We supply power to housing estates and small works, and need a standard two-transformer concrete package substation that turns 10 kV into 400 V.
It stands outdoors, unmanned, and is put together on site by a small crew with one crane.

1. Volume: 60 stations a year.
2. Supply: two 10 kV, 50 Hz ring feeds of 630 A, arriving underground on plugs for outer cone C. Fault level is 20 kA for 1 s; earth faults are limited to 2 kA for 1 s.
3. Output: two transformers of 1250 kVA. Eight 400 A feeders on our stock NH2 fuses at first, with room for at least sixteen.
4. If one supply fails, the other takes over both halves unattended. The two transformers must never run in parallel.
5. Either transformer must be exchangeable, with the roof on, for our oil-filled spares: up to 2000 x 1000 x 1980 mm, 4300 kg and 960 litres, on wheels 64 mm wide at a gauge of 820 mm. All the oil of one transformer must be caught.
6. Opening a transformer bay must cut it off on both voltages.
7. Site: at most 7.0 x 7.6 m over the roof with everything shut, and 4.5 m from foundation to ridge. Cables may leave on any side.
8. Transport: no piece wider than 3.5 m; no lift over 15 t.
9. Climate: -45 to +40 °C, snow of 5 kN/m², enclosure IP23. Cooling must not depend on power.
10. Operating aisles 800 mm wide.
11. Doors lock, take a padlock, and hold themselves open beyond a right angle.

**Design reasoning**

**What the ratings ask for**

1. A 1250 kVA transformer carries 1250/(√3 x 0.4) = 1804 A at 400 V and 72 A at 10 kV. The ring path carries 630 A and must survive 20 kA for 1 s.
2. The building has three hard cases: 4300 kg on one pair of rails, snow over the gates, and the crane's 15 t.

**Getting a six-metre building down the road**

3. The station is two modules side by side, each 2990 mm wide. A single body 6 m wide breaks the 3.5 m road limit.
4. Each module is stacked from a basement, a floor, a wall ring and a roof slab. The basement holds 5.2 m³ of concrete, or about 12.7 t with its steel. Cast together with its floor of about 5 t it would pass 15 t, so they stay separate.
5. One basement shape and one roof shape serve both modules. Openings of 400 x 200 on all four basement sides let cables leave anywhere, and take the slings.

**Which way a transformer faces**

6. The left module holds the 10 kV gear. The right one holds an aisle, the 400 V board and two transformer bays behind a partition.
7. A transformer enters broadside. End-on, 2000 for the transformer, 560 for the board and 800 for the aisle make 3360 mm. Even a module at the 3.5 m limit has only 3340 inside its 80 mm walls. Broadside the sum is 2360, and our room has 2830.
8. Broadside entry needs wide gates: 2200 between jambs, 2120 between the hooks of the barrier bars. Two such gates, the pier between them and the corners take up the building's length of 6500.
9. The rails are channels with 70 mm inside for wheels of 64. A concrete rib lies under each. Wheels and floor bring about 12 kN m to a rib; its two 16 mm bars resist 402 mm² x 435 N/mm² x 97 mm = 17 kN m.
10. The floor round the rails falls to three drains over a steel pan of 2200 x 894 x 537 mm inside, or 1056 litres.

**Roof and gate heads**

11. The roof slab is 90 thick at its edges and 135 at mid-span. Snow and its own weight give 7.9 kN/m² x 2.91²/8 = 8.4 kN m a metre. Ten-millimetre bars at 150 resist about 20.
12. Only 72 mm of wall remains over a gate. The slab's edge therefore spans it, with three extra 16 mm bars for about 7 kN m.

**Losing heat without fans**

13. We estimate 15 kW of loss a transformer. A plain tank of this size has about 6 m² of wall, or 2.4 kW/m², far too much for still air. Ninety hollow fins give 54 m² and 280 W/m².
14. The tank is sealed. The fins flex as the oil swells, and a valve opens at 0.3 bar. Air passes the gates' louvres, with screens of 11 mm slots behind them.

**Switching at 10 kV**

15. Each feed has a gas-filled unit with three three-position switches: closed, open and earthed, 60° apart. Two knives of 30 x 5 a pole carry 630 A at 2.6 A/mm² in their narrowest section. A spring throws them, so the operator's speed does not matter.
16. A vacuum breaker feeds each transformer. Its switch lies on the cable's side, so a trip leaves the earth connection in place. A cable cover lifts only when its switch is earthed.
17. A sensor behind each gate's first-opening leaf energises trip coils on the 10 kV and 400 V breakers, from a buffered 24 V supply.

**Two supplies, never in parallel**

18. Each transformer feeds its own section through an air breaker; a coupler between the sections stands open. A controller opens the dead incomer, then closes the coupler.
19. A controller alone could parallel the transformers through one fault or a wrong hand operation. Cables between the three breakers therefore hold the third one tripped whenever two are closed.
20. Busbars and links are copper 100 x 10: 1.8 A/mm², or 2.5 across a pair of bolt holes. Each section has ten fuse positions, four fitted.

**How it is made at sixty a year**

- Concrete: cast round welded cages in reusable forms; inserts must be tied in first.
- Cabinets, partitions, roofing and gas tanks: laser-cut and folded sheet, which needs no dedicated tools.
- Frames and gates: sawn angle and tube, welded, then painted.
- Switch contacts: laser-cut copper, ground where knives wipe, silver-plated.
- Strap braces and arc chutes: moulded, since each repeats hundreds of times a year.
- Transformers: stacked core steel, with foil and strip windings of aluminium.
- Bought: breakers, fuse gear, cone bushings, cable plugs, cleats, hinges, valves, gaskets, lamps, heaters and control devices.

**Order on site**

1. Set basements, seals, oil pans and lower cable cleats; then floors and ladders.
2. Fix the 10 kV units and the 400 V board.
3. Lower the wall rings over them; fit earth strips and partitions.
4. Roll in and chock the transformers; connect links and bonds.
5. Fit doors and gates, connect the cables, close the unused basement openings with mortar, then set roof slabs, membrane and sheets.

**Check against the brief**

- 1, volume: the processes suit 60 a year; capacity is to be confirmed.
- 2, supply: cone C met. The 630 A path is missed in the tie between the 10 kV units: its 240 mm² cores carry about 640 A in air at 30 °C, but only 580 at +40 °C. They must grow to 300 mm², for about 670 A, and their cleats with them. The heating at 630 A is to be tested, and so is the 20 kA. The 95 mm² transformer cables bear it for only about 0.46 s (143 A/mm² for 1 s), so they rely on the breaker to clear it within 0.4 s. Earth faults: met by calculation in the bonds; the smallest, 16 mm², sees 125 A/mm².
- 3, output: met, with eight feeders fitted and twenty positions.
- 4, transfer: provided and mechanically barred from paralleling; to be tested. One transformer carries only 1250 kVA, so a larger total load would trip it. Can the buyer hold both halves within that?
- 5, exchange: size met, with 38 mm free beside the 10 kV cable support and 20 below the 400 V links, once their hanging braids are tied up. Rails are rated 43 kN against 42.2; to be load-tested. Oil met, 1056 litres for 960.
- 6, bay cut-off: provided; to be tested. A broken trip wire gives no warning, so both trips are tried at each service. Trapped keys must keep each gate locked until its 10 kV switch is earthed and its 400 V breaker locked open. This is missed: where their locks sit on switch, breaker and gate has to be worked out.
- 7, site: met, 6.24 x 6.84 m and 4.03 m high, with openings on every side.
- 8, transport: met, 3.11 m at the roof slab and 12.7 t at the basement.
- 9, climate: snow met by calculation at mid-span; the edge over the gates is to be load-tested. Finger protection met above ground, 11 mm at most in the gate screens; unused basement openings are closed with mortar on site. Cooling without power: met, with no fans or pumps. Spray, full-load temperature at +40 °C and the nitrile gaskets at -45 °C are to be tested. The gaskets are of a low-temperature grade, as common nitrile stiffens near -30 °C. Breakers, relays and controls are not shown to work at -45 °C: through some 58 m² of bare concrete at 4.7 W/m²K, a 1 kW heater warms the 10 kV room by only about 4 K. Their makers must confirm that range, or insulation and more heat must be worked out before release.
- 10, aisles: met with the board's doors shut. The 400 V aisle is 808 at the breaker handles, and the 10 kV one 1990 at the cable covers. A lamp and a heater leave only 720 where they hang, so both hang above the usual 2.0 m of headroom. Open board doors leave less than 800. Must 800 hold with board doors open too? If so, it is missed.
- 11, doors: locking met, with three-point locks and padlock lugs. Stays stop doors at 95° and gates at 97°. A spring washer's friction alone would not lock them there, so each stay's slot ends in a side notch: pushed 12 mm sideways, it catches the frame's post and locks the leaf open. The stays lie 2.14 m above the floor, so from the ground outside they are pushed in and out of the notch with a 10 kV unit's loose switch lever. The leaf's push meets the notch's wall within 2° of square, too little to slip out. To be tested in wind.

Weak spots to mend before release:

- Arc gas from a 10 kV unit goes down a duct to the basement. The loose hatch lid weighs 16 kg and lifts at about 0.4 kPa, so we claim no arc rating. The openings between the two basements need gas-tight seals, because the oil drains of the second stand open to the transformer bays. The 10 kV room's lid needs a latch, its floor's cable openings gas-tight seals, and its basement a vent outdoors whose size has to be worked out.
- A 400 V fault to a tank can approach 30 kA. One side of the 40 x 5 steel earth loop is not proven for that. Each tank needs its own copper bond to the neutral bar: 240 mm² x 143 A/mm² = 34 kA for 1 s. Its way through the partition has to be worked out.
- The fins' flanks reach yield near the relief pressure, and need a pressure test. Fins and valve must be matched: full-load swelling must leave the valve shut, and the valve must open before the fins yield.

The model that follows doesn't have these yet: the trapped keys, the latch, seals and vent against arc gas, the tanks' copper bonds, the tie's 300 mm² cores, and fins matched to their valve. Its release waits for all of them.

design.py (build123d, millimetres) builds the pieces and their assembly, and ends with product, the parts list, where each made piece names the folder of its shop programs. Its other words: bodies: what moves as one, the first standing still; joins: how the copies of a body hold; joints: a tree, each at 0 in the pose drawn; stops: copies that meet at the end of a range; loops: pins that close a linkage; followers: pushed along until they touch; springs: their two ends; cables: drawn only; order: each copy with the way it comes from, and how far; show: about six seconds of the product at work; bends: pressed aside as the other moves; carries: the load of its use; yearly: how many are made in a year; spec: the ratings, loads, sizes and flows of such a product; tools: tool points with their payload; harnesses: wires and cables with their ends, holds and runs, cut to length; fills: oil, gas, sand, potting or vacuum in a vessel, not drawn. Part 1 of 8:

FILE: design.py
"""Two-transformer concrete block substation, 2 x 1250 kVA, 10/0.4 kV.

The left module is the medium-voltage (MV) room. The right one holds the low-voltage (LV) room and two transformer bays.
"""
from functools import cache
from math import acos, atan, atan2, ceil, cos, degrees, hypot, radians, sin, sqrt, tan

from build123d import *


ON_BASE = (Align.CENTER, Align.CENTER, Align.MIN)
CUT = Mode.SUBTRACT
X, Y, Z = Vector(1, 0, 0), Vector(0, 1, 0), Vector(0, 0, 1)
BOTH = (-1, 1)


def span(size, middle=0):
    return middle - size / 2, middle + size / 2


def row(count, pitch, middle=0):
    return [middle + (k - (count - 1) / 2) * pitch for k in range(count)]


# Fasteners
HEX_FLATS = {5: 8, 6: 10, 8: 13, 10: 16, 12: 18, 16: 24, 42: 65}
HEAD_H = {5: 3.5, 6: 4, 8: 5.3, 10: 6.4, 12: 7.5, 16: 10}
NUT_H = {8: 6.8, 10: 8.4, 12: 10.8, 16: 16.4, 42: 21}
CLEAR = {5: 5.5, 6: 6.6, 8: 9, 10: 11, 12: 13.5, 16: 17.5, 42: 43}
ANCHOR_D, ANCHOR_L, ANCHOR_PILOT, ANCHOR_CLEAR = 8, 50, 6.4, 10  # concrete screws
TAPPING_D, TAPPING_L, TAPPING_PILOT, TAPPING_CLEAR = 4.8, 16, 3.8, 5.5
BAR_BOLT_L, CONE_WASHER_D, CONE_WASHER_T, NUT_PLATE_W, NUT_PLATE_T = 35, 29, 3, 36, 10
CORNER_RELIEF, WELD_PLAY = 8, 0.4  # in routed corners, and round what is welded into an opening
EDGE_BREAK = 0.25  # on the cut edges that a hand meets

# Building, of reinforced concrete C30/37
WIDTH, LENGTH, MODULE_GAP = 6000, 6500, 20
MODULE_W = (WIDTH - MODULE_GAP) / 2
MODULE_X = (WIDTH + MODULE_GAP) / 4
BASEMENT_H = 1450
BASEMENT_WALL, BASEMENT_BOTTOM = 100, 150
ARRIS = 15
GROOVE_Z, GROOVE_H = 195, 30
PORT_W, PORT_H, PORT_Z = 400, 200, 780
GABLE_PORTS, SIDE_PORTS = (430, 1020), (2150, 2765)  # to each side of a module's middle
SEAL_W, SEAL_H, SEAL_INSET, SEAL_GROOVE_W, SEAL_GROOVE_H = 20, 10, 30, 30, 8
PLATE_L, PLATE_W, PLATE_T, PLATE_Y, PLATE_STEP, PLATE_TIE_PITCH = 100, 50, 8, span(4600), 20, 60  # weld plates on the reinforcement
WALL_PLATE_Y, WALL_ANCHOR_D, WALL_ANCHOR_THREAD, WALL_ANCHOR_L, WALL_ANCHOR_TAIL = (-2900, -100, 2900), 32, 24, 60, 600
FLOOR_Z, KERB_H = 1600, 60
FLOOR_T, BEAM_W, FLOOR_NIB = 100, 200, 8
BEAM_H = FLOOR_Z - BASEMENT_H
WALL = 80
ROOM_W, ROOM_L = MODULE_W - 2 * WALL, LENGTH - 2 * WALL
SOCKET_D, SOCKET_WALL, SOCKET_L, SOCKET_Z = 100, 5, 170, -65
SOCKET_PLATE_W = 240
GABLE_SOCKET_PITCH, GATE_SOCKET_PITCH = {-1: 1310, 1: 1960}, 5360
RIDGE_Z, SLOPE = 3935, 0.03  # underside of the roof
PITCH_ANGLE = degrees(atan(SLOPE))
ROOF_T, EAVE, VERGE = 90, 120, 170
ROOF_W, ROOF_L = WIDTH / 2 + EAVE, LENGTH + 2 * VERGE
BELLY_H, BELLY_X, BELLY_L, EAVE_BARS, MEMBRANE_T = 45, (130, 900, 2100, 2880), ROOM_L - 80, (2760, 2830, 2900), 1.5
ROOFING_T, ROOFING_W, ROOFING_SEAM, ROOFING_COUNT, FRONT_VERGE_W, FASCIA_H = 0.8, 970, 4, 5, 830, ROOF_T + 2
REAR_VERGE_W = ROOF_L - FRONT_VERGE_W - ROOFING_COUNT * ROOFING_W
ROOFINGS = {"Roof sheet": (ROOFING_W,), "Right front verge sheet": (FRONT_VERGE_W, 90), "Right rear verge sheet": (REAR_VERGE_W, 270),
            "Left front verge sheet": (FRONT_VERGE_W, 270), "Left rear verge sheet": (REAR_VERGE_W, 90)}  # width, and the verge's angle from the eave
RIDGE_CAP_W = 300
ROOFING_BEND = 4  # inside radius in thicknesses, which spares the zinc
ROOF_SCREW_D, ROOF_SCREW_L, ROOF_SCREW_SEAT, ROOF_SCREW_HOLE, ROOF_SCREW_PILOT = 12, 150, 70, 14, 9.5
ROOF_SCREWS = [(MODULE_X + s * (MODULE_W - WALL) / 2, y) for s in BOTH for y in span(6000)]
COVER_W, COVER_T, COVER_X = 130, 2, -42
COVER_H = RIDGE_Z - FLOOR_Z - KERB_H - 5
REBAR, RIB_BAR, RIB_BAR_PITCH = 9, 14, 100  # ribbed bars of 10 and 16, square with the same section
BEAM_BAR = 18  # ribbed bars of 20, square with the same section
EDGE_BARS, EDGE_BAR_Z, GABLE_BARS, GABLE_BAR_Z = (55, 105, 155), -111, {-1: (186, 236), 1: (186,)}, -39  # from the floor's edge
SLAB_ANCHOR_L, SLAB_ANCHOR_FOOT, ANCHOR_RECESS = 108, (80, 130), 5  # lifting anchors M24 with a foot plate, 2.5 t each
FLOOR_ANCHORS = [(x, y, -ANCHOR_RECESS) for x in span(2730) for y in span(3700)]
ROOF_ANCHORS = [(x, y, ROOF_T - ANCHOR_RECESS) for x in span(1000, ROOF_W / 2) for y in span(4000)]
MESH_PITCH, ROOF_MESH_PITCH, CROSS_BAR_PITCH = 200, 150, 400  # at most
MESH_COVER, BASEMENT_COVER, SPACER_COUNT = 30, 45, 4  # spacers along each long edge

# Ratings
SNOW_LOAD = 0.005  # N/mm2 on the roof
RAIL_LOAD, TREAD_LOAD, LEVER_LOAD = 43000, 1500, 250  # N of the heaviest transformer that a bay takes, and of a fitter's foot and hand
OIL_BAR = 0.3  # at which the relief valve opens

# Rooms
BAY_Y = ROOM_L / 4  # middle of each gate and transformer
HATCH_W, HATCH_LAP, HATCH_T, HATCH_X, HATCH_Y = 600, 25, 5, {-1: -600, 1: 1160}, {-1: 0, 1: -2650}
LADDER_W, LADDER_ANGLE, LADDER_T, LADDER_SCREW_Z, RUNG_D, RUNG_PITCH, RUNGS = 400, 40, 4, -50, 25, 290, 4
LADDER_H = FLOOR_Z - BASEMENT_BOTTOM - 20
LADDER_SCREWS = [(x, 0, FLOOR_Z - BASEMENT_BOTTOM + LADDER_SCREW_Z) for x in span(LADDER_W + LADDER_ANGLE + LADDER_T)]
PAN_L, PAN_W, PAN_H, PAN_T, DRAIN_W, DRAINS = 2200, 900, 540, 3, 400, row(3, 800)
SUMP_X, SUMP_Y, SUMP_DEPTH, SUMP_LAND = (1560, 2800), (80, 2840), (10, 30), 100
TRANSFORMER_X, GAUGE, WHEELBASE = 2190, 820, 820
RAIL_W, RAIL_H, RAIL_T, RAIL_L, RAIL_X = 80, 30, 5, 1300, 2260
WHEEL_STOP_W, WHEEL_STOP_T, WHEEL_STOP_GAP, CHOCK_GAP, CHOCK_BOLT_Z = 40, 10, 57, 50, 19
PARTITION_X, PARTITION_T, PARTITION_DEPTH, PARTITION_H, PARTITION_PANELS, PARTITION_PLAY = 1500, 2, 40, 2220, 6, 10
PARTITION_W = ROOM_L / PARTITION_PANELS
BAY_WALL_W, BAY_WALL_H = WIDTH / 2 - WALL - PARTITION_X - PARTITION_DEPTH, 2205
PARTITION_SEAMS, PARTITION_HOLE = (400, 1900), 24
WINDOW_W, WINDOW_X, WINDOW_Z, WINDOW_LAP, WINDOW_T = 680, 75, (1440, 2080), 30, 10  # where the LV links pass, and a spanner reaches the breaker's bolts
ACCESS_X, ACCESS_W, ACCESS_Z = 810, 400, (1440, 1800)  # behind the coupler's bolts
EARTH_W, EARTH_T, EARTH_Z, EARTH_END_PLAY = 40, 5, 30, 3
TERMINAL_L, TERMINAL_Y, TERMINAL_X = 80, 3140, 467
EARTH_SIGN_W, EARTH_SIGN_H, EARTH_SIGN_Z = 50, 70, 110

# Doors and gates: X along the wall, Y inward from its outer face, Z from the floor
CLEAR_H, HEAD_PLAY, FRAME_T, FRAME_DEPTH, HEAD_W = 2165, 3, 5, 90, 70
DOORWAY_H = CLEAR_H + FRAME_T + HEAD_PLAY
FRAME_SCREW_Y, FRAME_SCREW_Z, FRAME_GAP, SLEEVE_D, SLEEVE_PITCH = 50, (385, 1830), 8, 16, 1.5
REVEAL = FRAME_T + FRAME_GAP
LEAF_Z = (10, CLEAR_H - 5)
LEAF_T, LEAF_WALL, LEAF_PLAY = 40, 2.5, 5
HINGE_D, HINGE_L, HINGE_NOSE, HINGE_Z = 22, 170, 14, (385, 1830)
HINGE_Y = -FRAME_T - HINGE_NOSE
DOOR_X = {-1: -2135, 1: 470}
DOOR_CLEAR, DOOR_JAMB_W = 750, 70
SKIN_W, SKIN_Z, SKIN_T, SKIN_DEPTH, DOOR_FACE = 840, (6, 2215), 2, 23, -35
DOOR_BACK = DOOR_FACE + SKIN_T + LEAF_T
FIELD_W, FIELD_H, FIELD_R, FIELD_Z, FIELD_LAP, FIELD_T = 650, 930, 70, (620, 1645), 12, 1.5
LOUVRE_L, LOUVRE_W, LOUVRE_H, LOUVRE_PITCH, LOUVRES, LOUVRE_Z = 460, 22, 9, 45, 8, 515
DOOR_STILE_W, DOOR_RAIL_L, LOCK_RAIL_H = 30, 676, 60
DOOR_SEAL_W, DOOR_SEAL_T = 12, 10
HANDLE_D, HANDLE_L, HANDLE_REACH, HANDLE_R, HANDLE_X, HANDLE_Z = 12, 190, 50, 20, -385, 1290
GATE_CLEAR, GATE_JAMB_W, GATE_FACE, MEETING_GAP = 2200, 50, -25, 6
GATE_BACK = GATE_FACE + LEAF_T
HINGE_STILE_W, MEETING_STILE_W, TOP_RAIL_H, BOTTOM_RAIL_H, MIDDLE_RAIL_H, MIDDLE_RAIL_Z = 70, 90, 60, 100, 80, (960, 1195)
LOCK_BLOCK_W = 150
GATE_FIELD_X = (MEETING_GAP / 2 + MEETING_STILE_W, GATE_CLEAR / 2 - LEAF_PLAY - HINGE_STILE_W)
GATE_FIELD_Z = (LEAF_Z[0] + BOTTOM_RAIL_H, LEAF_Z[1] - TOP_RAIL_H)
GATE_FIELD_W, GATE_FIELD_H = GATE_FIELD_X[1] - GATE_FIELD_X[0], GATE_FIELD_Z[1] - GATE_FIELD_Z[0]
LOCK_BLOCK_H = MIDDLE_RAIL_Z[1] - MIDDLE_RAIL_Z[0] - MIDDLE_RAIL_H
BLADE_T, BLADE_LINE, LEFT_BLADES, RIGHT_BLADES = 1.5, [(0, 0), (0, 11), (24, 37), (34, 27)], 34, (14, 3, 15)
BLADE_SETBACK, BLADE_LIFT = 3, 2
SCREEN_T, SCREEN_LAP, SCREEN_SLOT, SCREEN_PITCH, SCREEN_ROWS = 1.5, (8, 30), 11, 18, 3
SCREEN_SCREWS = [(x, z) for x in span(GATE_FIELD_W - 60) for z in span(GATE_FIELD_H + SCREEN_LAP[1])]
SIGN_T, LABEL_W, LABEL_H, TRIANGLE_SIDE, RATING_W, RATING_H = 1, 300, 95, 210, 115, 95
DOOR_LABEL_Z, DOOR_TRIANGLE_Z, RATING_X, RATING_Z = 1438, 1212, 230, (2050, 1952)
GATE_SIGN_X, GATE_LABEL_Z, GATE_TRIANGLE_Z = 520, 1515, 1270
LUG_L, LUG_H, LUG_T, DOOR_LUG_Z, GATE_LUG_X, GATE_LUG_Z = 60, 40, 4, 1110, 9, 1015  # padlock lugs

# Locks and stays, Y from the leaf's back
LOCK_Z, DOOR_LOCK_X, GATE_LOCK_X, LOCK_TURN = 1130, -290, 60, 90
BUSH_D, BUSH_Y, SPINDLE_D, SPINDLE_FLATS = 30, (-46, 8.2), 16, 11
WAVE_GAP, STAY_GAP = 2.3, 1.5  # fitted heights of the wave washers, which are 3 and 2 high when free
KEY_W, KEY_D, KEY_L, SPINDLE_COLLAR, SPINDLE_THREAD_L, SPINDLE_RELIEF = 10, 13, 10, 3, 14, (7.7, 2.5)
BUSH_L = BUSH_Y[1] - BUSH_Y[0]
CAM_R, CAM_T, CRANK_R, TONGUE_L, TONGUE_W, LEVER_L, LEVER_W = 48, 8, 35, 80, 30, 150, 20
PIVOT_D, PIVOT_L, PIVOT_THREAD, STOP_PIN_D, STOP_PIN_R, STOP_PIN_ANGLE = 10, 6, 8, 12, 30, 225
ROD_W, ROD_T, ROD_END_PLAY, GUIDE_W, GUIDE_T, GUIDE_SETBACK, GUIDE_LAP = 20, 5, 2, 40, 4, 60, 30
ROD_Y = BUSH_Y[1] + CAM_T + (PIVOT_L - ROD_T) / 2
ROD_REACH = {1: CLEAR_H - ROD_END_PLAY - LOCK_Z, -1: LOCK_Z - FRAME_T - ROD_END_PLAY}
KEEPER_L, KEEPER_W, KEEPER_H, KEEPER_RAMP, RAMP_ANGLE, STRIKER_W, STRIKER_T, STRIKER_RAMP = 60, 16, 20, 6, 30, 25, 8, 5
GATE_KEEPER_L = KEEPER_L + 2 * GATE_LOCK_X
SHOOT_W, SHOOT_L, SHOOT_D, SHOOT_REACH, SHOOT_TRAVEL, SHOOT_KNOB = 40, 140, 12, 130, 30, 8
STAY_L, STAY_W, STAY_T, STAY_SLOT_START, STAY_Z, STAY_NOTCH = 407, 25, 5, 115, 2140, 12
STAY_THREAD_L, STAY_RELIEF = 14, (6, 2)
STAY_LEAF_X, STAY_LUG_Y, STAY_FRAME_X, STAY_FRAME_Y, STAY_LUG_W = 200, 20, 320, 62, 30
BARRIER_H, BARRIER_T, BARRIER_Y, BARRIER_Z, BRACKET_L, BRACKET_T = 80, 25, 67, 1160, 40, 3

# Sealed oil transformer, 1250 kVA, D/Yn-11, impedance 6 %: X along it, Y toward the LV side, Z from the rails
WHEEL_D, WHEEL_W, WHEEL_BORE, AXLE_D = 125, 64, 25.2, 25
CARRIAGE_W, CARRIAGE_H, CARRIAGE_T, CARRIAGE_L = 80, 100, 6, 960
TANK_L, TANK_W, TANK_H, TANK_Z, TANK_FLOOR_T = 1520, 580, 1466, 150, 12  # inside
FIN_T, FIN_GAP, FIN_PITCH, FIN_DEPTH, FIN_RIM, SIDE_FINS, END_FINS = 1.5, 6, 45, 208, 20, 33, 12
RIM_W, RIM_T, GASKET_T, GASKET_SQUEEZE, GASKET_W, GASKET_SETBACK, LID_T = 60, 12, 5, 1, 12, 9, 12
LID_Z = TANK_Z + TANK_H  # the lid is bolted down on the walls' edge, which sets the gasket's squeeze
RIM_TOP = LID_Z - GASKET_T + GASKET_SQUEEZE
LID_BOLTS = [(x, y) for x in row(8, (TANK_L + RIM_W) / 7) for y in span(TANK_W + RIM_W)] + [(x, y) for x in span(TANK_L + RIM_W) for y in span((TANK_W + RIM_W) / 3)]
OIL_LITRES = 955  # full to the lid
CORE_STEPS = [(250, 100), (215, 162), (165, 212), (100, 250)]  # width and stack; 504 cm2, 1.25 T at 13.6 V a turn
LIMB_W, CORE_STACK = CORE_STEPS[0][0], CORE_STEPS[-1][1]
LIMB_PITCH, CORE_WINDOW_H = 480, 780
LIMBS, YOKE_PITCH = row(3, LIMB_PITCH), CORE_WINDOW_H + LIMB_W
FOOT_H, FOOT_T, FOOT_GAP = 30, 20, 6  # core and coils hang on the lid, and the feet only guide them
WRAP_T, WRAP_L = 3, 900
YOKE_CLAMP_Y = CORE_STACK / 2 + WRAP_T
WINDOW_FLOOR = TANK_Z + FOOT_H + LIMB_W
CLAMP_H, CLAMP_W, CLAMP_T, CLAMP_L, YOKE_BOLT_X, YOKE_BOLT_L, TIE_ROD_Y, TIE_ROD_L = 200, 50, 10, 1440, 635, 300, 28, 1220
CORE_TUBE_D, LV_COIL_D, HV_COIL_D, LV_COIL_H, HV_COIL_H = 272, (290, 350), (380, 460), 700, 650
BARRIER_WALL, DUCT_RIBS, DUCT_RIB_W = 3, 16, 10
COIL_RING_H, OIL_GROOVES, OIL_GROOVE_W, OIL_GROOVE_H = (CORE_WINDOW_H - LV_COIL_H) / 2, row(DUCT_RIBS // 2, 360 / DUCT_RIBS, 90), 20, 10
COIL_BRIDGE_W = 160
COIL_TOP = WINDOW_FLOOR + COIL_RING_H + LV_COIL_H
LEAD_W, LEAD_T, PHASE_LEAD_Y, STAR_LEAD_Y = 80, 10, 220, 260
FOIL_FLATS, LEAD_LEVELS = (138.5, 164.5), (30, 15)  # where the foil's first and last turn lie on their leads, and how high these leave over the winding
LV_PITCH, LV_BUSHING_Y, INSERT_W = 150, 150, 160
LV_POLES = row(4, LV_PITCH, LV_PITCH / 2)  # L1, L2, L3, N
LV_HOLE, LV_STEM_D, LV_PORCELAIN_D, LV_UPPER_H, LV_LOWER_H, LV_COLLAR_D, LV_COLLAR_H = 70, 42, 104, 70, 40, 70, 20  # bushing 1 kV, 2000 A
LV_SPIGOT_D, LV_BORE = LV_HOLE - 2, LV_STEM_D + 2
BUSHING_Z = LID_Z + LID_T + GASKET_T - GASKET_SQUEEZE
LEAD_TOP = LID_Z - LV_LOWER_H - LV_COLLAR_H
STEM_SEAL_D, STEM_SEAL_T, STEM_RECESS_D, STEM_RECESS_H, STEM_WASHER_D, STEM_WASHER_T = 56, 10, 60, 8, 78, 4
FLAG_Z = BUSHING_Z + LV_UPPER_H + STEM_WASHER_T + NUT_H[42] + 3  # clear of the nut, so that it can be turned to face its link
LV_STEM_Z = (-38, FLAG_Z + 40 - LEAD_TOP)
FLAG_HUB_D, FLAG_HUB_H, FLAG_BORE_H, FLAG_T, FLAG_H, FLAG_ROOT_R = 70, 60, 50, 20, 170, 8
PINCH_W, PINCH_REACH, PINCH_BOLT, PINCH_SLIT = 38, 55, (-42, 22), 3
FLAG_TOP = FLAG_Z + FLAG_H
BAR_END_HOLES, BAR_END_LAP = [(x, z) for x in span(50) for z in (20, 60)], 80  # bar end 100
HV_POLES, HV_BUSHING_Y = row(3, 280), -150
HV_HOLE, HV_TAIL_D, HV_STUD_CIRCLE, HV_STUD_L, HV_FLANGE_D, HV_FLANGE_H, HV_CLAMP_T = 74, 72, 123, 50, 110, 25, 6  # bushing 12 kV, 250 A
HV_BODY_D, HV_SHED_D, HV_SHEDS, HV_PORCELAIN_Z, HV_CAP_H, HV_STEM_Z, LUG_PALM_T = 64, 140, (100, 155, 210), (-90, 265), 15, (-110, 345), 5
HV_CAP_D, HV_CAP_BORE, CAP_SEAL_D, CAP_RECESS_D = 44, 12.1, 28, 32
HV_STUDS = [(HV_STUD_CIRCLE / 2 * cos(radians(a)), HV_STUD_CIRCLE / 2 * sin(radians(a))) for a in range(45, 360, 90)]
TAP_SWITCH_X, TAP_TURN, LIFTING_LUG_X, LIFTING_LUG_W, LIFTING_LUG_T = -560, 60, 700, 100, 20
FITTING_D, FITTING_L = 27, 14  # M27 x 2
LID_FITTINGS = {"Relief valve": (560, 0), "Oil level gauge": (560, -160), "Oil thermometer": (560, 160)}
DRAIN_X, DRAIN_BORE = 680, 20
LEAD_TURN, TAP_BODY_D, TAP_BODY_H, HV_LEAD_D, TAP_BUNDLE_D = 35, 170, 120, 11, 24  # HV leads, in sleeves of crepe paper
LEAD_RAIL_X, LEAD_RAIL_Y, LEAD_RAIL_T, LEAD_RAIL_Z = span(640), (-235, -135), 20, WINDOW_FLOOR + CORE_WINDOW_H + CLAMP_H
LEAD_FRAME_L, LEAD_FRAME_W, LEAD_FRAME_HEAD, LEAD_FRAME_Z = 1400, 70, 210, (WINDOW_FLOOR + 45, WINDOW_FLOOR + CORE_WINDOW_H / 2)
TAP_RISER_X, TAP_TIE_PITCH, TAP_LANES, TAP_ANGLES = 185, 450, row(3, 55, LEAD_RAIL_Z - 105), row(3, 30, -90)  # beside a limb, on the frame, and round the switch

# LV board, 400 V, 2000 A, 30 kA: X along the row, Y from its back toward the aisle, Z from the floor
BOARD_X, BOARD_D, BOARD_H, BOARD_T, POST_W = PARTITION_X - 10, 560, 2100, 2, 50
BREAKER_BAY_W, FEEDER_BAY_W, AUX_BAY_W = 760, 1100, 550
BAY_WIDTHS = (BREAKER_BAY_W, FEEDER_BAY_W, AUX_BAY_W, BREAKER_BAY_W, BREAKER_BAY_W, FEEDER_BAY_W)
DIVIDERS = [sum(BAY_WIDTHS[:k]) - BAY_Y - BREAKER_BAY_W / 2 for k in range(len(BAY_WIDTHS) + 1)]
INCOMERS, FEEDERS, AUX, COUPLER = (0, 4), (1, 5), 2, 3  # which bay is which
BOARD_FEET, BOARD_SCREW_X = span(BOARD_D - 120, BOARD_D / 2), 30
BAR_W, BAR_T, BAR_BOLTS = 100, 10, span(50)
BRAID_Y, BRAID_T, BRAID_R = -200, 18, 90
BUS_Y, DROPPER_Y, TIE_Y = 305, 245, 155  # middles of the bars
BUS_PITCH, BUS_MIDDLE, NEUTRAL_Z, LINK_Z = 185, 985, 350, 2005  # 185 mm bar system
BUS_Z = row(3, -BUS_PITCH, BUS_MIDDLE)
SUPPORT_T, SUPPORT_Y, SUPPORT_Z, SUPPORT_LAP, BUS_END_GAP = 20, (90, 380), (220, 1300), 30, 10
SUPPORT_SLOT_T, SUPPORT_SLOT_W = BAR_T + 0.4, BAR_W + 1
SUPPORT_SCREWS = [(BOARD_D / 2, SUPPORT_Z[0] + SUPPORT_LAP / 2), (BOARD_D / 2, SUPPORT_Z[1] - SUPPORT_LAP / 2)]
TIE_JOINT_X = DIVIDERS[AUX] + 230
BUS_ENDS = (DIVIDERS[0] + BOARD_T + BUS_END_GAP, DIVIDERS[-1] + POST_W - BOARD_T - BUS_END_GAP)
ACB_W, ACB_Y, ACB_Z, ACB_H, ACB_FRONT_W, ACB_FRONT_T = 460, (290, 550), 1400, 440, 300, 22
ACB_PAD_Z, ACB_PAD_H, ACB_FEET, SHELF_T = (1510, 1730), 80, [(x, y) for x in span(400) for y in (330, 510)], 3
LOCKOUT_T, LOCKOUT_Y, LOCKOUT_H = 40, (320, 440), 260  # the interlock's levers, in a case on each breaker's side
BOWDEN_D, BOWDEN_R, BOWDEN_Y, BOWDEN_Z, BOWDEN_PITCH = 5, 150, 360, 2065, 10
BOWDEN_RUNS = [(start, end) for start in (*INCOMERS, COUPLER) for end in (*INCOMERS, COUPLER) if start != end]
CT_W, CT_D, CT_H, CT_Z, CT_PLAY, CT_LUG_H, CT_LUG_T, CT_SCREW_L = 140, 60, 50, 1890, 1, 20, 8, 12
CT_SCREW_Z = (CT_H + CT_LUG_H) / 2
RAIL_PITCH, FUSE_WAYS, FITTED_WAYS, FUSE_RAIL_H, FUSE_RAIL_D, FUSE_BLADE_Y = 100, 10, 4, 660, 50, 80
RESERVE_WAYS, RESERVE_COVER_T = (FUSE_WAYS - FITTED_WAYS) // 2, 3  # to each side of the fitted ways
PALMS, PALM_W, PALM_T, RAIL_FOOT_Z, NEUTRAL_LUG_X = [(-24, 85, -350), (24, 50, -400), (-24, 20, -450)], 36, 5, -555, 25  # x, face and z of L1, L2, L3
RAIL_BOLT_GRIP, RAIL_BOLT_REACH, RAIL_NECK_W, SHROUD_T, SHROUD_Y, SHROUD_BARB, SHROUD_BARB_L, SHROUD_H = 15, 15, 94, 2, 30, 0.8, 6, 560
NH_LENGTH, NH_BLADE_T, NH_BLADE_H, NH_BODY_L, NH_BODY_W, NH_BODY_Y, NH_LUG_Y, NH_LUG_H, NH_CLIP_GAP = 150, 6, 25, 62, 58, (-14, 46), 48, 10, 80  # NH2
BOARD_DOOR_W, BOARD_DOOR_T, BOARD_DOOR_DEPTH, FRONT_Z = 526, 1.5, 20, (10, 2090)
PIANO_D, PIANO_L, PIANO_NOSE, PIANO_REACH, BOARD_DOOR_LAP = 10, 1800, 7, 15, 3
BOARD_DOOR_TURN = {"Board": 155, "End": 95}  # an open door leaves 580 of the aisle; the last one stops short of the gable
LATCH_RAIL_W, LATCH_RAIL_T, LATCH_RAIL_Z, LATCH_Z, LATCH_INSET = 40, 5, 1400, 1345, 70
HANDLE_TURN = 90  # of breakers and latches
METER_W, METER_CUTOUT, METER_Z, METER_BRACKET_W = 96, 92, 1960, 140  # meter 96
COVER_INSET, COVER_SCREW_Z, COVER_FOLD = 13, (350, 1750), 14
AUX_PLATE_Y, AUX_PLATE_Z = 420, (8, 2050)  # down to the floor, so that it screens the busbars
FEEDER_OPENING = (880, 240)

# Ring main unit, 12 kV, 630 A, 20 kA: X along its front, Y from the gas tank's face to its back, Z from the floor
UNIT_X, UNIT_Y, WAY_PITCH = -680, SIDE_PORTS[0], 400
WAYS = row(3, WAY_PITCH)  # a cable way to each side of the transformer's breaker
GAS_W, GAS_D, GAS_Z, GAS_T, FACE_T, GAS_LAP, GAS_LITRES = 1240, 480, (600, 1510), 5, 4, 6, 500  # 0.2 bar over the air
BULKHEAD_T, LIVE_GAP = 3, 65
STAND_T, STAND_FLANGE, CABLE_BOX_D, CABLE_BOX_H = 3, 40, 225, 799  # with its covers off the unit is 705 deep, and passes the door
CABLE_COVER_T, CABLE_COVER_D, CABLE_COVER_Z, COVER_HOOK_Z, COVER_HOOK_H, COVER_LIFT = 2, 25, (10, CABLE_BOX_H + 2), (150, 650), 20, 8
INTERLOCK_T, INTERLOCK_W, INTERLOCK_Y, INTERLOCK_DROP, TOE_X, TOE_Y = 5, 30, -34.5, 12, 25, -70
SELECTOR_T, SELECTOR_W, SELECTOR_Y, SELECTOR_TRAVEL, SELECTOR_LUG_W, SELECTOR_LUG_X, SELECTOR_KNOB_X = 10, 50, -26.5, 16, 16, 44, 112
BUFFER_W, BUFFER_H, BUFFER_L, BUFFER_RIB_W, BUFFER_RIB_H = 50, 140, 36, 5, 0.8
BUFFER_X = SELECTOR_KNOB_X + SELECTOR_TRAVEL / 2
STAND_X = row(4, WAY_PITCH, -STAND_FLANGE / 2)
STAND_FEET = (60 - CABLE_BOX_D, GAS_D - 60)
PHASE_PITCH, CONE_Z, SWITCH_Z, LOW_SWITCH_Z, SWITCH_TURN = 110, 690, 1250, 1060, 60  # closed as drawn, then open, then earthed
HUBS = [(way, SWITCH_Z if way else LOW_SWITCH_Z) for way in WAYS]  # the transformer's switch lies under its breaker, on the cable's side
PHASE_X, PHASE_Y = row(3, PHASE_PITCH), row(3, PHASE_PITCH, GAS_D / 2)
CONE_TIP, CONE_FOOT, CONE_L, CONE_COLLAR, CONE_COLLAR_L, CONE_HOLE = 46, 56, 90, 70, 30, 58  # outer cone C
CONE_PALM_W, CONE_PALM_Y = 30, (50, 100)
CONTACT_T, CONTACT_W, PIVOT_R, BUSBAR_R, JAW_R = 8, 40, 42, 160, (105, 145)
COMB_T, COMB_W, COMB_R, COMB_TENON_W, FINGER_X = 12, 50, 127, 30, (-20, 15)
BRACE_X, BRACE_H, BRACE_Z, BRACE_STOP_Z = (-50, -5), 25, (-190, -70), 70
CHUTE_X, CHUTE_Z, CHUTE_GAP, CHUTE_WALL, SPLITTERS, SPLITTER_T = (29, 72), (95, 175), 24, 7, 4, 4
WIPED_T, LEAD_IN, LEAD_IN_ANGLE = 7.5, 9, 15  # contacts are ground where a knife wipes them
LEAD_IN_DROP = LEAD_IN * tan(radians(LEAD_IN_ANGLE))
KNIFE_L, KNIFE_W, KNIFE_T, KNIFE_HUB_R = 135, 30, 5, 32  # two to a pole
CLIP_T, CLIP_W, CLIP_R, CLIP_BACK, CLIP_BEND, CLIP_FREE = 1.2, 30, 67, 22, 4, 5  # contact spring; each leg is bent 5 degrees further than it sits
CLIP_TONGUE_W, CLIP_TONGUE_R, CLIP_BARB_X, CLIP_BARB_W, CLIP_BARB_L, CLIP_BARB_ANGLE = 6.2, 89, (3, 8.3), 8, 3.8, 15
ROTOR_W, ROTOR_Y, ROTOR_JOURNAL, BEARING_BAR_W, BEARING_BAR_T = 25, (20, GAS_D - GAS_T - 5.5), 20, 40, 25
ROTOR_SOCKET = ROTOR_W + 0.25
DRIVE_D, DRIVE_FLATS, DRIVE_HEAD_D, DRIVE_HEAD_Y, GLAND_D, GLAND_L = 25, 18, 50, 45, 50, 25
DRIVE_END_Y, FLATS_Y, FLATS_TURN = -83, -31.5, 2 * SWITCH_TURN - 90  # the flats stand upright when the knives are earthed
STAR_R, STAR_T, STAR_Y, STAR_NOTCH, STAR_LASH, SOCKET_LASH = 90, 10, -48, 24, 30, 40  # lost motion of the cam on the shaft, and of the socket in the cam
STAR_STEP, STAR_MIDDLE = SWITCH_TURN + STAR_LASH / 2, STAR_Y - STAR_T / 2
OPENED, EARTHED = SWITCH_TURN, 2 * SWITCH_TURN  # at the knives; the cam then leads them by half of its lash, and by all of it
STAR_HUB_R, STAR_END_LOBE = 45, 20
INDEX_Y, INDEX_CREST, INDEX_LIFT = -37.5, 22.5, 14  # the index plate's crests, in degrees from closed and from earthed
INDEX_MIDDLE = INDEX_Y - STAR_T / 2
INDEX_D, INDEX_R, INDEX_ANGLE, SCALLOP_H, QUENCH_R = 16, 66, 160, 10, 0.6
DOG_D, DOG_W, SOCKET_NOSE_D, SOCKET_END_Y, PADLOCK_D = (40, 60), 16, 45, -120, 10
PLUNGER_ANGLE, PLUNGER_NOSE_W, PLUNGER_TAIL_W, PLUNGER_BODY_R, SADDLE_W, SADDLE_T = 225, 20, 18, (93, 124), 72, 6
PLUNGER_T, PLUNGER_Y = 2 * STAR_T, (INDEX_MIDDLE + STAR_MIDDLE) / 2  # it rides on cam and index plate
SPRING_D, SPRING_WIRE, SPRING_L, SPRING_COILS, SPRING_FREE_L = 40, 6, 124, 11.5, 162
SADDLE_R = (PLUNGER_BODY_R[1] - 1, PLUNGER_BODY_R[1] + SPRING_L)  # inside its legs
HOOD_T, HOOD_D, HOOD_Z = 1.5, 85, (810, 1510)
BUFFER_Y = HOOD_T - HOOD_D + 0.5
SWITCH_LEVER_W, SWITCH_LEVER_L, SWITCH_LEVER_Y, LEVER_PLAY = 20, 500, -215, 0.4
HOOD_SCREW_ASIDE = 18  # from the spring's axis
HOOD_SCREWS = [tuple(Vector(hub) + Vector(sum(SADDLE_R) / 2, HOOD_SCREW_ASIDE).rotate(Axis.Z, PLUNGER_ANGLE))[:2] for hub in HUBS[::2]]
VCB_W, VCB_H, VCB_D, VCB_PORT, VCB_TAB_Z, VCB_BOLTS = 280, 280, 150, (100, 250), 100, [(x, z) for x in span(200) for z in span(220)]
VCB_Z, VCB_HUB = SWITCH_Z + BUSBAR_R + CONTACT_W / 2 - VCB_TAB_Z, (0, 20 - VCB_D, -40)
SECTOR_R, SECTOR_T, SECTOR_ANGLES = VCB_Z + VCB_HUB[2] - LOW_SWITCH_Z - STAR_R + SCALLOP_H, 8, (-70, 14)
SPACER_T, SPACER_L, SPACER_H, SPACER_PLAY, CONTACT_PINCH = 10, 400, 70, 0.5, 0.08
SHAFT_SEAL_D, SHAFT_SEAL_CORD, SHAFT_SEAL_Y, SHAFT_GROOVE_W = 20, 3, -8, 4
GLAND_LEAD_L, GLAND_LEAD_ANGLE = 3, 18  # lead-in for the O-ring, ISO 3601-2
GLAND_MOUTH_D = DRIVE_D + 2 * GLAND_LEAD_L * tan(radians(GLAND_LEAD_ANGLE))
TEE_L, TEE_Y, TEE_DROP, TEE_STRETCH = 230, 155, 250, 1.5
GAUGE_AT, BURST_D, ARC_DUCT_W, ARC_DUCT_T = (520, 950), 100, 200, 4
UNIT_OPENING, UNIT_OPENING_Y, ARC_OPENING = (300, 200), -130, 180
CLEAT_H, CLEAT_W, CLEAT_Z, CLEAT_RAIL_Z, CLEAT_RAIL_T, SCREEN_BOLT = 60, 40, 170, (150, 250), 10, (55, 225)
CLEAT_RAIL_Y = CLEAT_H / 2 - TEE_Y

# MV cables, screened single cores of copper, strapped in trefoil: links of 95 mm2, tie of 240 mm2
MV_CABLES = {"Link": (95, 28, 72), "Tie": (240, 34, 630)}  # section, diameter and current
TERMINATION_L, TERMINATION_RISE, TERMINATION_TURN = 330, 10, 35
TREFOIL_H, TREFOIL_L, TREFOIL_SCREWS, TREFOIL_SCREW_L = 100, 130, span(100), 35
TIE_LANE, TIE_CLEATS, BASEMENT_CLEATS, BASEMENT_RUN_Z, RISER_CLEAT_Z, FORK_Z = -1150, span(1200), (1300, 2100), 960, 850, (-300, 1100)
LANES, LANE_Y, LINK_OPENING = row(3, PHASE_PITCH, 2660), 2970, 140  # where the links rise in a bay
CABLE_BAR_W, CABLE_BAR_H, CABLE_BAR_T, CABLE_BAR_Y, CABLE_BAR_Z = 80, 60, 8, BAY_Y + (GATE_CLEAR + FRAME_T) / 2, 1845
CABLE_BAR_X = (PARTITION_X + PARTITION_T, WIDTH / 2 + FRAME_T - FRAME_DEPTH)
CABLE_SLANT = 15  # over the bar

# Auxiliary bay, in the LV board's frame
AUX_X = DIVIDERS[AUX] + AUX_BAY_W / 2
HAT_W, HAT_TROUGH, HAT_H, HAT_T, HAT_L, HAT_X, HAT_Z = 35, 27, 7.5, 1, 490, 190, (1600, 1830)  # DIN rail 35 x 7.5
POLE_W, DEVICE_H, DEVICE_D, NOSE_H, NOSE_D, CLAMP_Y, HOOK_REACH = 18, 90, 44, 45, 62, 20, 1  # modular devices
FUSE_SWITCH_X, CHANGEOVER_X, MCB_X, SELECTOR_X, POWER_SUPPLY_X, CONTROLLER_X = (-16, 36), 10, (100, 180, 230), 280, 360, 350
STRIP_H, STRIP_PITCH, AUX_AMPS = 56, 6, 10
CIRCUITS = ("Aisle lamp", "MV lamp", "Trip 1", "Bay lamp 1", "Gate switch 1", "Gate switch 2", "Bay lamp 2", "Trip 2", "MV heater", "Aisle heater")
CIRCUIT_X = dict(zip(CIRCUITS, row(len(CIRCUITS), 3 * STRIP_PITCH, AUX_X)))  # three terminals each
RISER_Y = AUX_PLATE_Y + HAT_H + CLAMP_Y
GATE_SUPPLY_LANES, GATE_FORK_Z, TRIP_AMPS = ((RISER_Y + 38, 1700), (RISER_Y + 25, 1715)), 1745, 0.3
ENTRY_L, ENTRY_W, ENTRY_HOLE = 190, 24, 12
DUCT_W, DUCT_Y, DUCT_Z, DUCT_X = 80, 505, 2035, (-1900, 1900)
DUCT_LANES = row(4, 16, DUCT_Y)
PCB_L, PCB_W, PCB_T, PCB_Y = 160, 72, 1.6, 14
PCB_PLUGS = {"Meter 1": -64, "Breaker 1": -36, "Coupler": 0, "Breaker 2": 36, "Meter 2": 64}  # along its upper edge
PCB_INLET_X, PCB_INLET_Z, PCB_RIB_W = 45, -29, 10
ACB_PLUG_X, SHUNT_TRIP_X, METER_RELAY_X, TAP_DROP_X = 190, -110, 110, sum(LV_POLES[2:]) / 2  # from a breaker bay's middle
VOLTAGE_TAP_Z, VOLTAGE_LUG_T, METER_D, METER_TERMINAL_PITCH = 1965, 1, 55, 30
TAP_FUSE_D, TAP_FUSE_L, MOTOR_TERMINAL_X = 24, 60, (-190, -150)

# Cable trays, lamps, heaters, gate switches and earth bonds
TRAY_H, TRAY_T, TRAY_Z, TRAY_PLAY, TRAY_HOLE, CROSS_TRAY_W, WALL_TRAY_W = 40, 3, 2180, 3, 16, 200, 100
CROSS_TRAY_X = (MODULE_GAP / 2, WIDTH / 2 - WALL - WALL_TRAY_W)
WALL_TRAY_Y = {-1: (-2150, 2400), 1: (-1250, 2100)}
TRAY_LEVEL, TRAY_INLET, TRAY_SCREW_Z, SPANNER_HOLE = TRAY_Z + 25, 14, 16, 22
FIXTURE_Z, FIXTURE_H, FIXTURE_D, FIXTURE_LUG, FIXTURE_LUG_T, FIXTURE_SCREW_L, INLET_D, INLET_H = 1980, 120, 100, 25, 4, 35, 20, 20
LAMP_W, HEATER_W, HEATER_INLET_X, LAMP_Y, MV_HEATER_Y = 180, 500, 235, 330, 620
AISLE_FIXTURE_Z = 2000 + FIXTURE_H / 2  # leaves 2.0 m of headroom in the LV aisle
GATE_SWITCH_X, GATE_SWITCH_L, GATE_SWITCH_W, GATE_SWITCH_H, GATE_SWITCH_GAP, GATE_SWITCH_BOLTS = 250, 60, 30, 20, 4, span(40)
GATE_DROP_X, TRIP_GLAND_X = 430, -100
LEAF_BOND_Z, TANK_BOND_Y, UNIT_BOND, BOARD_BOND, PEN_BOND_X, BOND_LUG_T = 450, -330, (-650, 225), (470, 200), 2865, {6: 1.5, 10: 3, 12: 3}
MAIN_BOND, SCREEN_TAIL = 150, 25  # mm2; a main bond bears 30 kA for 0.5 s
EARTH_BOSS_D, EARTH_BOSS_NECK, EARTH_BOSS_HOLE, EARTH_BOSS_Z = 30, 24, 24.5, (-35, 5)
BOX_TAILS = [270, 505, 270, 485, 270, 505]  # each core from its tee to the cleat, and on to the fork
CUT_LENGTHS = {  # of each stretch of a harness
    "Screens": [280, 215, 215, 50], "Tie": [*BOX_TAILS, *BOX_TAILS, 1760, 1240, 1760],
    "Link 1": [*BOX_TAILS, 600, 990, 900, 980, 1210, 990, 1135, 1750, 825, 1870, 250], "Link 2": [*BOX_TAILS, 1210, 990, 900, 980, 600, 990, 1135, 1700, 825, 1870, 250],
    "Line lead L1": [530, 210], "Line lead L2": [370, 210], "Line lead L3": [340, 210], "Delta lead L1": [305, 305], "Delta lead L2": [305, 305], "Delta lead L3": [360, 420, 725],
    "Tap leads L1": [635, 640], "Tap leads L2": [640, 450, 505], "Tap leads L3": [650, 450, 450, 435],
    "Core bond": [170], "Leaf bond": [540], "Tank 1 bond": [1105], "Tank 2 bond": [1205], "Ring main unit bond": [835], "LV board bond": [495], "Neutral bond": [540],
    "Supply 1": [1765, 80, 100], "Supply 2": [2195, 80, 100], "Fused supply 1": [130], "Fused supply 2": [130], "Breaker feed": [170, 160, 130],
    "Light feed": [148], "Heat feed": [158], "Control feed": [190], "Gate supply 1": [353, 70, 70], "Gate supply 2": [270, 62, 62], "Controller supply": [255], "Selector feed": [175],
    "Motor 1": [2630], "Motor 2": [2780], "Motor 3": [1130], "Intertrip 1": [2215], "Intertrip 2": [1655],
    "Breaker 1": [2100], "Breaker 2": [1780], "Coupler": [1065], "Meter 1": [2095], "Meter 2": [1615], "Metering L1": [300], "Metering L2": [275], "Metering L3": [300],
    "Aisle lamp": [1285], "Aisle heater": [1285], "MV lamp": [2070], "MV heater": [2020], "Bay lamp 1": [2750], "Bay lamp 2": [2410],
    "Trip 1": [965, 2778, 1155, 55], "Trip 2": [965, 2638, 1155, 55], "Gate switch 1": [1712, 1992], "Gate switch 2": [1712, 2512],
}

# Materials and finishes
STEEL, SHEET, GALVANISED, STAINLESS = "mild steel S235", "steel DC01", "galvanised steel DX51D", "stainless steel 304"
ALUMINIUM, COPPER, BRASS, CORE_STEEL = "aluminium 5052-H32", "copper ETP", "brass C360", "grain-oriented electrical steel"
BOLT_STEEL, LEAD_METAL, GRP, LAMINATE, DEVICE_PLASTIC = "bolt steel 23MnB4", "aluminium 1350", "pultruded GRP", "GPO-3 laminate", "PA6 V0"
PAPER, GLAZE, BRIGHT, TIN, SILVER, RUBBER = "#c9a66b plastic", "#4a2418 plastic", "stainless steel", "tin", "silver", "black rubber"
TRAY_GREY, CASE_GREY, DEVICE_GREY, HANDLE_RED, LAMINATE_GREEN = "#9aa0a0 plastic", "#45494c plastic", "#dcdedb plastic", "#c0281e plastic", "#7fa36b plastic"
BITUMEN, SKY_BLUE, WALL_GREY, ROOF_BLUE, DOOR_BLUE, SOCKET_BLUE = "#2b3a3a paint", "#7fcff0 paint", "#d8e1e2 paint", "#86aed0 paint", "#5888b8 paint", "#3f8fcb paint"
ZINC, BLACK, PANEL_GREY, TANK_GREY, LAMINATE_RED = "zinc steel", "black paint", "#cbd0cc paint", "#6b7468 paint", "#a8352a plastic"


# ---------------------------------------------------------------- Features that many pieces share


def block(xs, ys, zs, mode=Mode.ADD):
    """A box between the given faces, on the piece that is being built."""
    with Locations((min(xs), min(ys), min(zs))):
        Box(*(abs(b - a) for a, b in (xs, ys, zs)), align=Align.MIN, mode=mode)


def boss(points, way, d, length, mode=Mode.ADD):
    """Round bosses that start at the points, on the piece that is being built."""
    with Locations(*[Plane(p, z_dir=way).location for p in points]):
        Cylinder(d / 2, length, align=ON_BASE, mode=mode)


def drill(points, way, d, depth):
    boss(points, way, d, depth, CUT)


def facing(y):
    """An upright sketch plane at y with X to the right and Z up; a negative extrusion runs toward +Y."""
    return Plane.XZ.offset(-y)


def strip(points, t, inside=1):
    """The section of bent sheet or bar round its middle line, with an inside radius of so many thicknesses."""
    points = [Vector(p) for p in points]
    normals = [Z.cross(b - a).normalized() for a, b in zip(points, points[1:])]
    mitres = [normals[0], *((a + b) / (1 + a.dot(b)) for a, b in zip(normals, normals[1:])), normals[-1]]
    turns = [a.cross(b).Z for a, b in zip(normals, normals[1:])]
    with BuildSketch() as section:
        with BuildLine():
            for side in BOTH:
                FilletPolyline([p + m * side * t / 2 for p, m in zip(points, mitres)], radius=[t * (inside if turn * side > 0 else inside + 1) for turn in turns])
            for k in (0, -1):
                Line(points[k] - mitres[k] * t / 2, points[k] + mitres[k] * t / 2)
        make_face()
    return section.sketch


def dogleg(start, end, levels, width):
    """The outline of an upright bar that steps from x = start to x = end between the middle two of four levels."""
    knee = width / 2 * tan(atan2(end - start, levels[2] - levels[1]) / 2)
    edges = [[(x + s * width / 2, z - s * k) for x, z, k in zip((start, start, end, end), levels, (0, knee, knee, 0))] for s in BOTH]
    with BuildSketch() as outline:
        Polygon(*edges[1], *reversed(edges[0]), align=None)
    return outline.sketch


def pan(length, width, depth, t, sides=(0, 90, 180, 270), inside=1):
    """A sheet on z = 0 with flanges bent up on the sides at these angles from +X; where two meet, the corner is relieved."""
    edges = {angle: (width / 2, length) if angle % 180 else (length / 2, width) for angle in sides}
    bend = (inside + 1) * t
    with BuildPart() as piece:
        block(*[[s * (size / 2 - bend * (angle in sides)) for s, angle in zip(BOTH, angles)] for size, angles in ((length, (180, 0)), (width, (270, 90)))], (0, t))
        for angle, (reach, run) in edges.items():
            flange = strip([(reach - bend - t / 2, t / 2), (reach - t / 2, t / 2), (reach - t / 2, depth)], t, inside)
            extrude(Rot(Z=angle) * (Plane.XZ * flange), amount=run / 2, both=True)
        for angle, (reach, run) in edges.items():
            if (angle + 90) % 360 in sides:
                with Locations(Rot(Z=angle) * Pos(reach, run / 2)):
                    Box(2 * bend + t, 2 * bend + t, 2 * depth, mode=CUT)
    return piece.part


def breadth(face):
    return 2 * face.area / sum(edge.length for edge in face.edges())


def cut_faces(piece, t):
    return piece.faces().filter_by(lambda face: 0.8 * t < breadth(face) < t)


def edges_broken(blank, t):
    """Sheet with a chamfer on both sides of each cut face."""
    with BuildPart() as piece:
        add(blank)
        rims = [edge for face in cut_faces(piece, t) for edge in face.edges()]
        chamfer([edge for edge in rims if rims.count(edge) == 1], EDGE_BREAK)
    return piece.part


def break_rims(piece, axis):
    """A chamfer round the faces across an axis, on the piece that is being built."""
    chamfer([edge for face in piece.faces().filter_by(axis) for edge in face.outer_wire().edges()], EDGE_BREAK)


def box_tube(width, depth, length, wall):
    """Rectangular tube along Z from 0."""
    with BuildPart() as piece:
        with BuildSketch():
            RectangleRounded(width, depth, 1.5 * wall)
            RectangleRounded(width - 2 * wall, depth - 2 * wall, 0.5 * wall, mode=CUT)
        extrude(amount=length)
    return piece.part


def channel(width, height, wall, length):
    """Channel along Y about its middle, its back on z = 0 and its flanges up."""
    with BuildPart() as piece:
        Box(width, length, height, align=ON_BASE)
        block(span(width - 2 * wall), span(length), (wall, height), CUT)
    return piece.part


def ring(outside, inside, height):
    with BuildPart() as piece:
        with BuildSketch():
            Circle(outside / 2)
            Circle(inside / 2, mode=CUT)
        extrude(amount=height)
    return piece.part


def turned(profile):
    """A round piece about Z from (diameter, z) corners."""
    with BuildPart() as piece:
        with BuildSketch(Plane.XZ):
            Polygon(*[(d / 2, z) for d, z in profile], align=None)
        revolve(axis=Axis.Z)
    return piece.part


def turned_solid(profile):
    return turned([(0, profile[0][1]), *profile, (0, profile[-1][1])])


def hex_bolt(d, length):
    with BuildPart() as piece:
        with BuildSketch():
            RegularPolygon(HEX_FLATS[d] / 2, 6, major_radius=False)
        extrude(amount=HEAD_H[d])
        boss([(0, 0, 0)], -Z, d, length)
    return piece.part


def hex_nut(d):
    with BuildPart() as piece:
        with BuildSketch():
            RegularPolygon(HEX_FLATS[d] / 2, 6, major_radius=False)
            Circle(d / 2, mode=CUT)
        extrude(amount=NUT_H[d])
    return piece.part


# ---------------------------------------------------------------- Building


def reinforced(concrete, steel, name=None):
    """Concrete round its steel, with the holes that the named piece gets once it has cured; they miss the bars."""
    with BuildPart() as piece:
        add(concrete)
        for (d, depth), mouths in DRILLED_HOLES.get(name, {}).items():
            with Locations(*mouths):
                Cylinder(d / 2, depth, align=(Align.CENTER, Align.CENTER, Align.MAX), mode=CUT)
        add(steel, mode=CUT)
    return piece.part


def weld_plates(places, inset, face, bar_z, cover):
    """Plates in a casting's face along both long sides, each tied by two bars to the edge bar of the fabric that is being built."""
    middle, way = MODULE_W / 2 - inset + PLATE_W / 2, 1 if bar_z > face else -1
    with BuildPart(mode=Mode.PRIVATE) as plate:
        block(span(PLATE_W, middle), span(PLATE_L), (face, face + way * PLATE_T))
        for tie in span(PLATE_TIE_PITCH):
            block(span(REBAR, middle), span(REBAR, tie), (face, bar_z + way * REBAR / 2))
            block((middle, MODULE_W / 2 - cover), span(REBAR, tie), span(REBAR, bar_z))
    add([Pos(0, y) * Rot(Z=angle) * plate.part for y in places for angle in (0, 180)])


def socket_places(side):
    mouths = [((x, end * LENGTH / 2, SOCKET_Z), -end * Y) for x in span(GABLE_SOCKET_PITCH[side]) for end in BOTH]
    mouths += [((MODULE_W / 2, y, SOCKET_Z), -X) for y in span(GATE_SOCKET_PITCH) if side > 0]
    return [Plane(mouth, x_dir=Z, z_dir=way).location for mouth, way in mouths]

def rail_ribs(side):
    return [y for bay in span(2 * BAY_Y) for y in span(GAUGE, bay) if side > 0]


def roof_frame(side):
    """Under the ridge, with X down the slope."""
    return Pos(0, 0, RIDGE_Z) * Rot(Z=90 - 90 * side) * Rot(Y=PITCH_ANGLE)


def module_frame(side):
    return Pos(side * MODULE_X, 0, FLOOR_Z)


def fabric_gaps(size, pitches, openings=(), cover=MESH_COVER):
    """What lies between the bars of a sheet of welded fabric; trimmer bars go round each opening (place, length, width)."""
    counts = [ceil(side / pitch) for side, pitch in zip(size, pitches)]
    spacings = [(side - REBAR) / count for side, count in zip(size, counts)]
    with BuildSketch() as gaps:
        with GridLocations(*spacings, *counts):
            Rectangle(*[spacing - REBAR for spacing in spacings])
        for margin, mode in ((cover + REBAR, CUT), (cover, Mode.ADD)):
            for at, length, width in openings:
                with Locations(at):
                    Rectangle(length + 2 * margin, width + 2 * margin, mode=mode)
    return gaps.sketch


def spacers(plan, heights, middle=0):
    """The feet that hold the fabric off its mould, on the piece that is being built."""
    with Locations((middle, 0, heights[0])), GridLocations(plan[0] - REBAR, (plan[1] - REBAR) / (SPACER_COUNT - 1), 2, SPACER_COUNT):
        Box(REBAR, REBAR, heights[1] - heights[0], align=ON_BASE)


def cage(heights, cover, openings, bottom=False):
    """Fabric in a module's four walls; openings gives each wall's (x, z, width, height), by its angle from the front."""
    plan, (low, high) = (MODULE_W - 2 * cover, LENGTH - 2 * cover), (heights[0] + cover, heights[1] - cover)
    middle = (low + high) / 2
    gaps = [Pos(0, 0, low + REBAR + 1) * fabric_gaps(plan, (CROSS_BAR_PITCH, MESH_PITCH))] if bottom else []
    for angle, (length, depth) in zip(range(0, 360, 90), (plan, plan[::-1]) * 2):
        holes = [(Pos(x, z - middle), *size) for x, z, *size in openings.get(angle, ())]
        gaps.append(Rot(Z=angle) * Pos(0, 0, middle) * (facing(-depth / 2 - 1) * fabric_gaps((length, high - low), (MESH_PITCH, CROSS_BAR_PITCH), holes, cover)))
    with BuildPart() as piece:
        block(*map(span, plan), (low, high))
        block(*[span(side - 2 * REBAR) for side in plan], (low + REBAR * bottom, high), CUT)
        spacers(plan, (heights[0], low))
        extrude(Sketch(gaps), amount=-REBAR - 2, mode=CUT)
    return piece.part


@cache
def make_basement_cage():
    gable, side = [[(s * u, PORT_Z, PORT_W, PORT_H) for s in BOTH for u in ports] for ports in (GABLE_PORTS, SIDE_PORTS)]
    fabric = cage((0, BASEMENT_H), BASEMENT_COVER, {0: gable, 90: side, 180: gable, 270: side}, bottom=True)
    with BuildPart() as piece:
        add(fabric)
        weld_plates(PLATE_Y, BASEMENT_WALL, BASEMENT_H, BASEMENT_H - BASEMENT_COVER - REBAR / 2, BASEMENT_COVER)
    return piece.part


def wall_anchor():
    return turned([(0, -WALL_ANCHOR_TAIL), (WALL_ANCHOR_D / 2, -WALL_ANCHOR_TAIL), (WALL_ANCHOR_D / 2, -2 * WALL_ANCHOR_L), (WALL_ANCHOR_D, -2 * WALL_ANCHOR_L),
                   (WALL_ANCHOR_D, 0), (WALL_ANCHOR_THREAD, 0), (WALL_ANCHOR_THREAD, -WALL_ANCHOR_L), (0, -WALL_ANCHOR_L)])


def slab_anchors(mouths):
    """Lifting anchors whose foot plates are welded to the fabric that is being built."""
    boss(mouths, -Z, WALL_ANCHOR_D, SLAB_ANCHOR_L)
    with Locations(*[Pos(x, y, z - SLAB_ANCHOR_L) for x, y, z in mouths]):
        Box(*SLAB_ANCHOR_FOOT, PLATE_T, align=ON_BASE)
    drill(mouths, -Z, WALL_ANCHOR_THREAD, WALL_ANCHOR_L)


def anchor_mouths(mouths):
    """Keeps the lifting anchors open, in the concrete that is being built."""
    with Locations(*mouths):
        Cylinder(WALL_ANCHOR_D / 2, 2 * WALL_ANCHOR_L, mode=CUT)
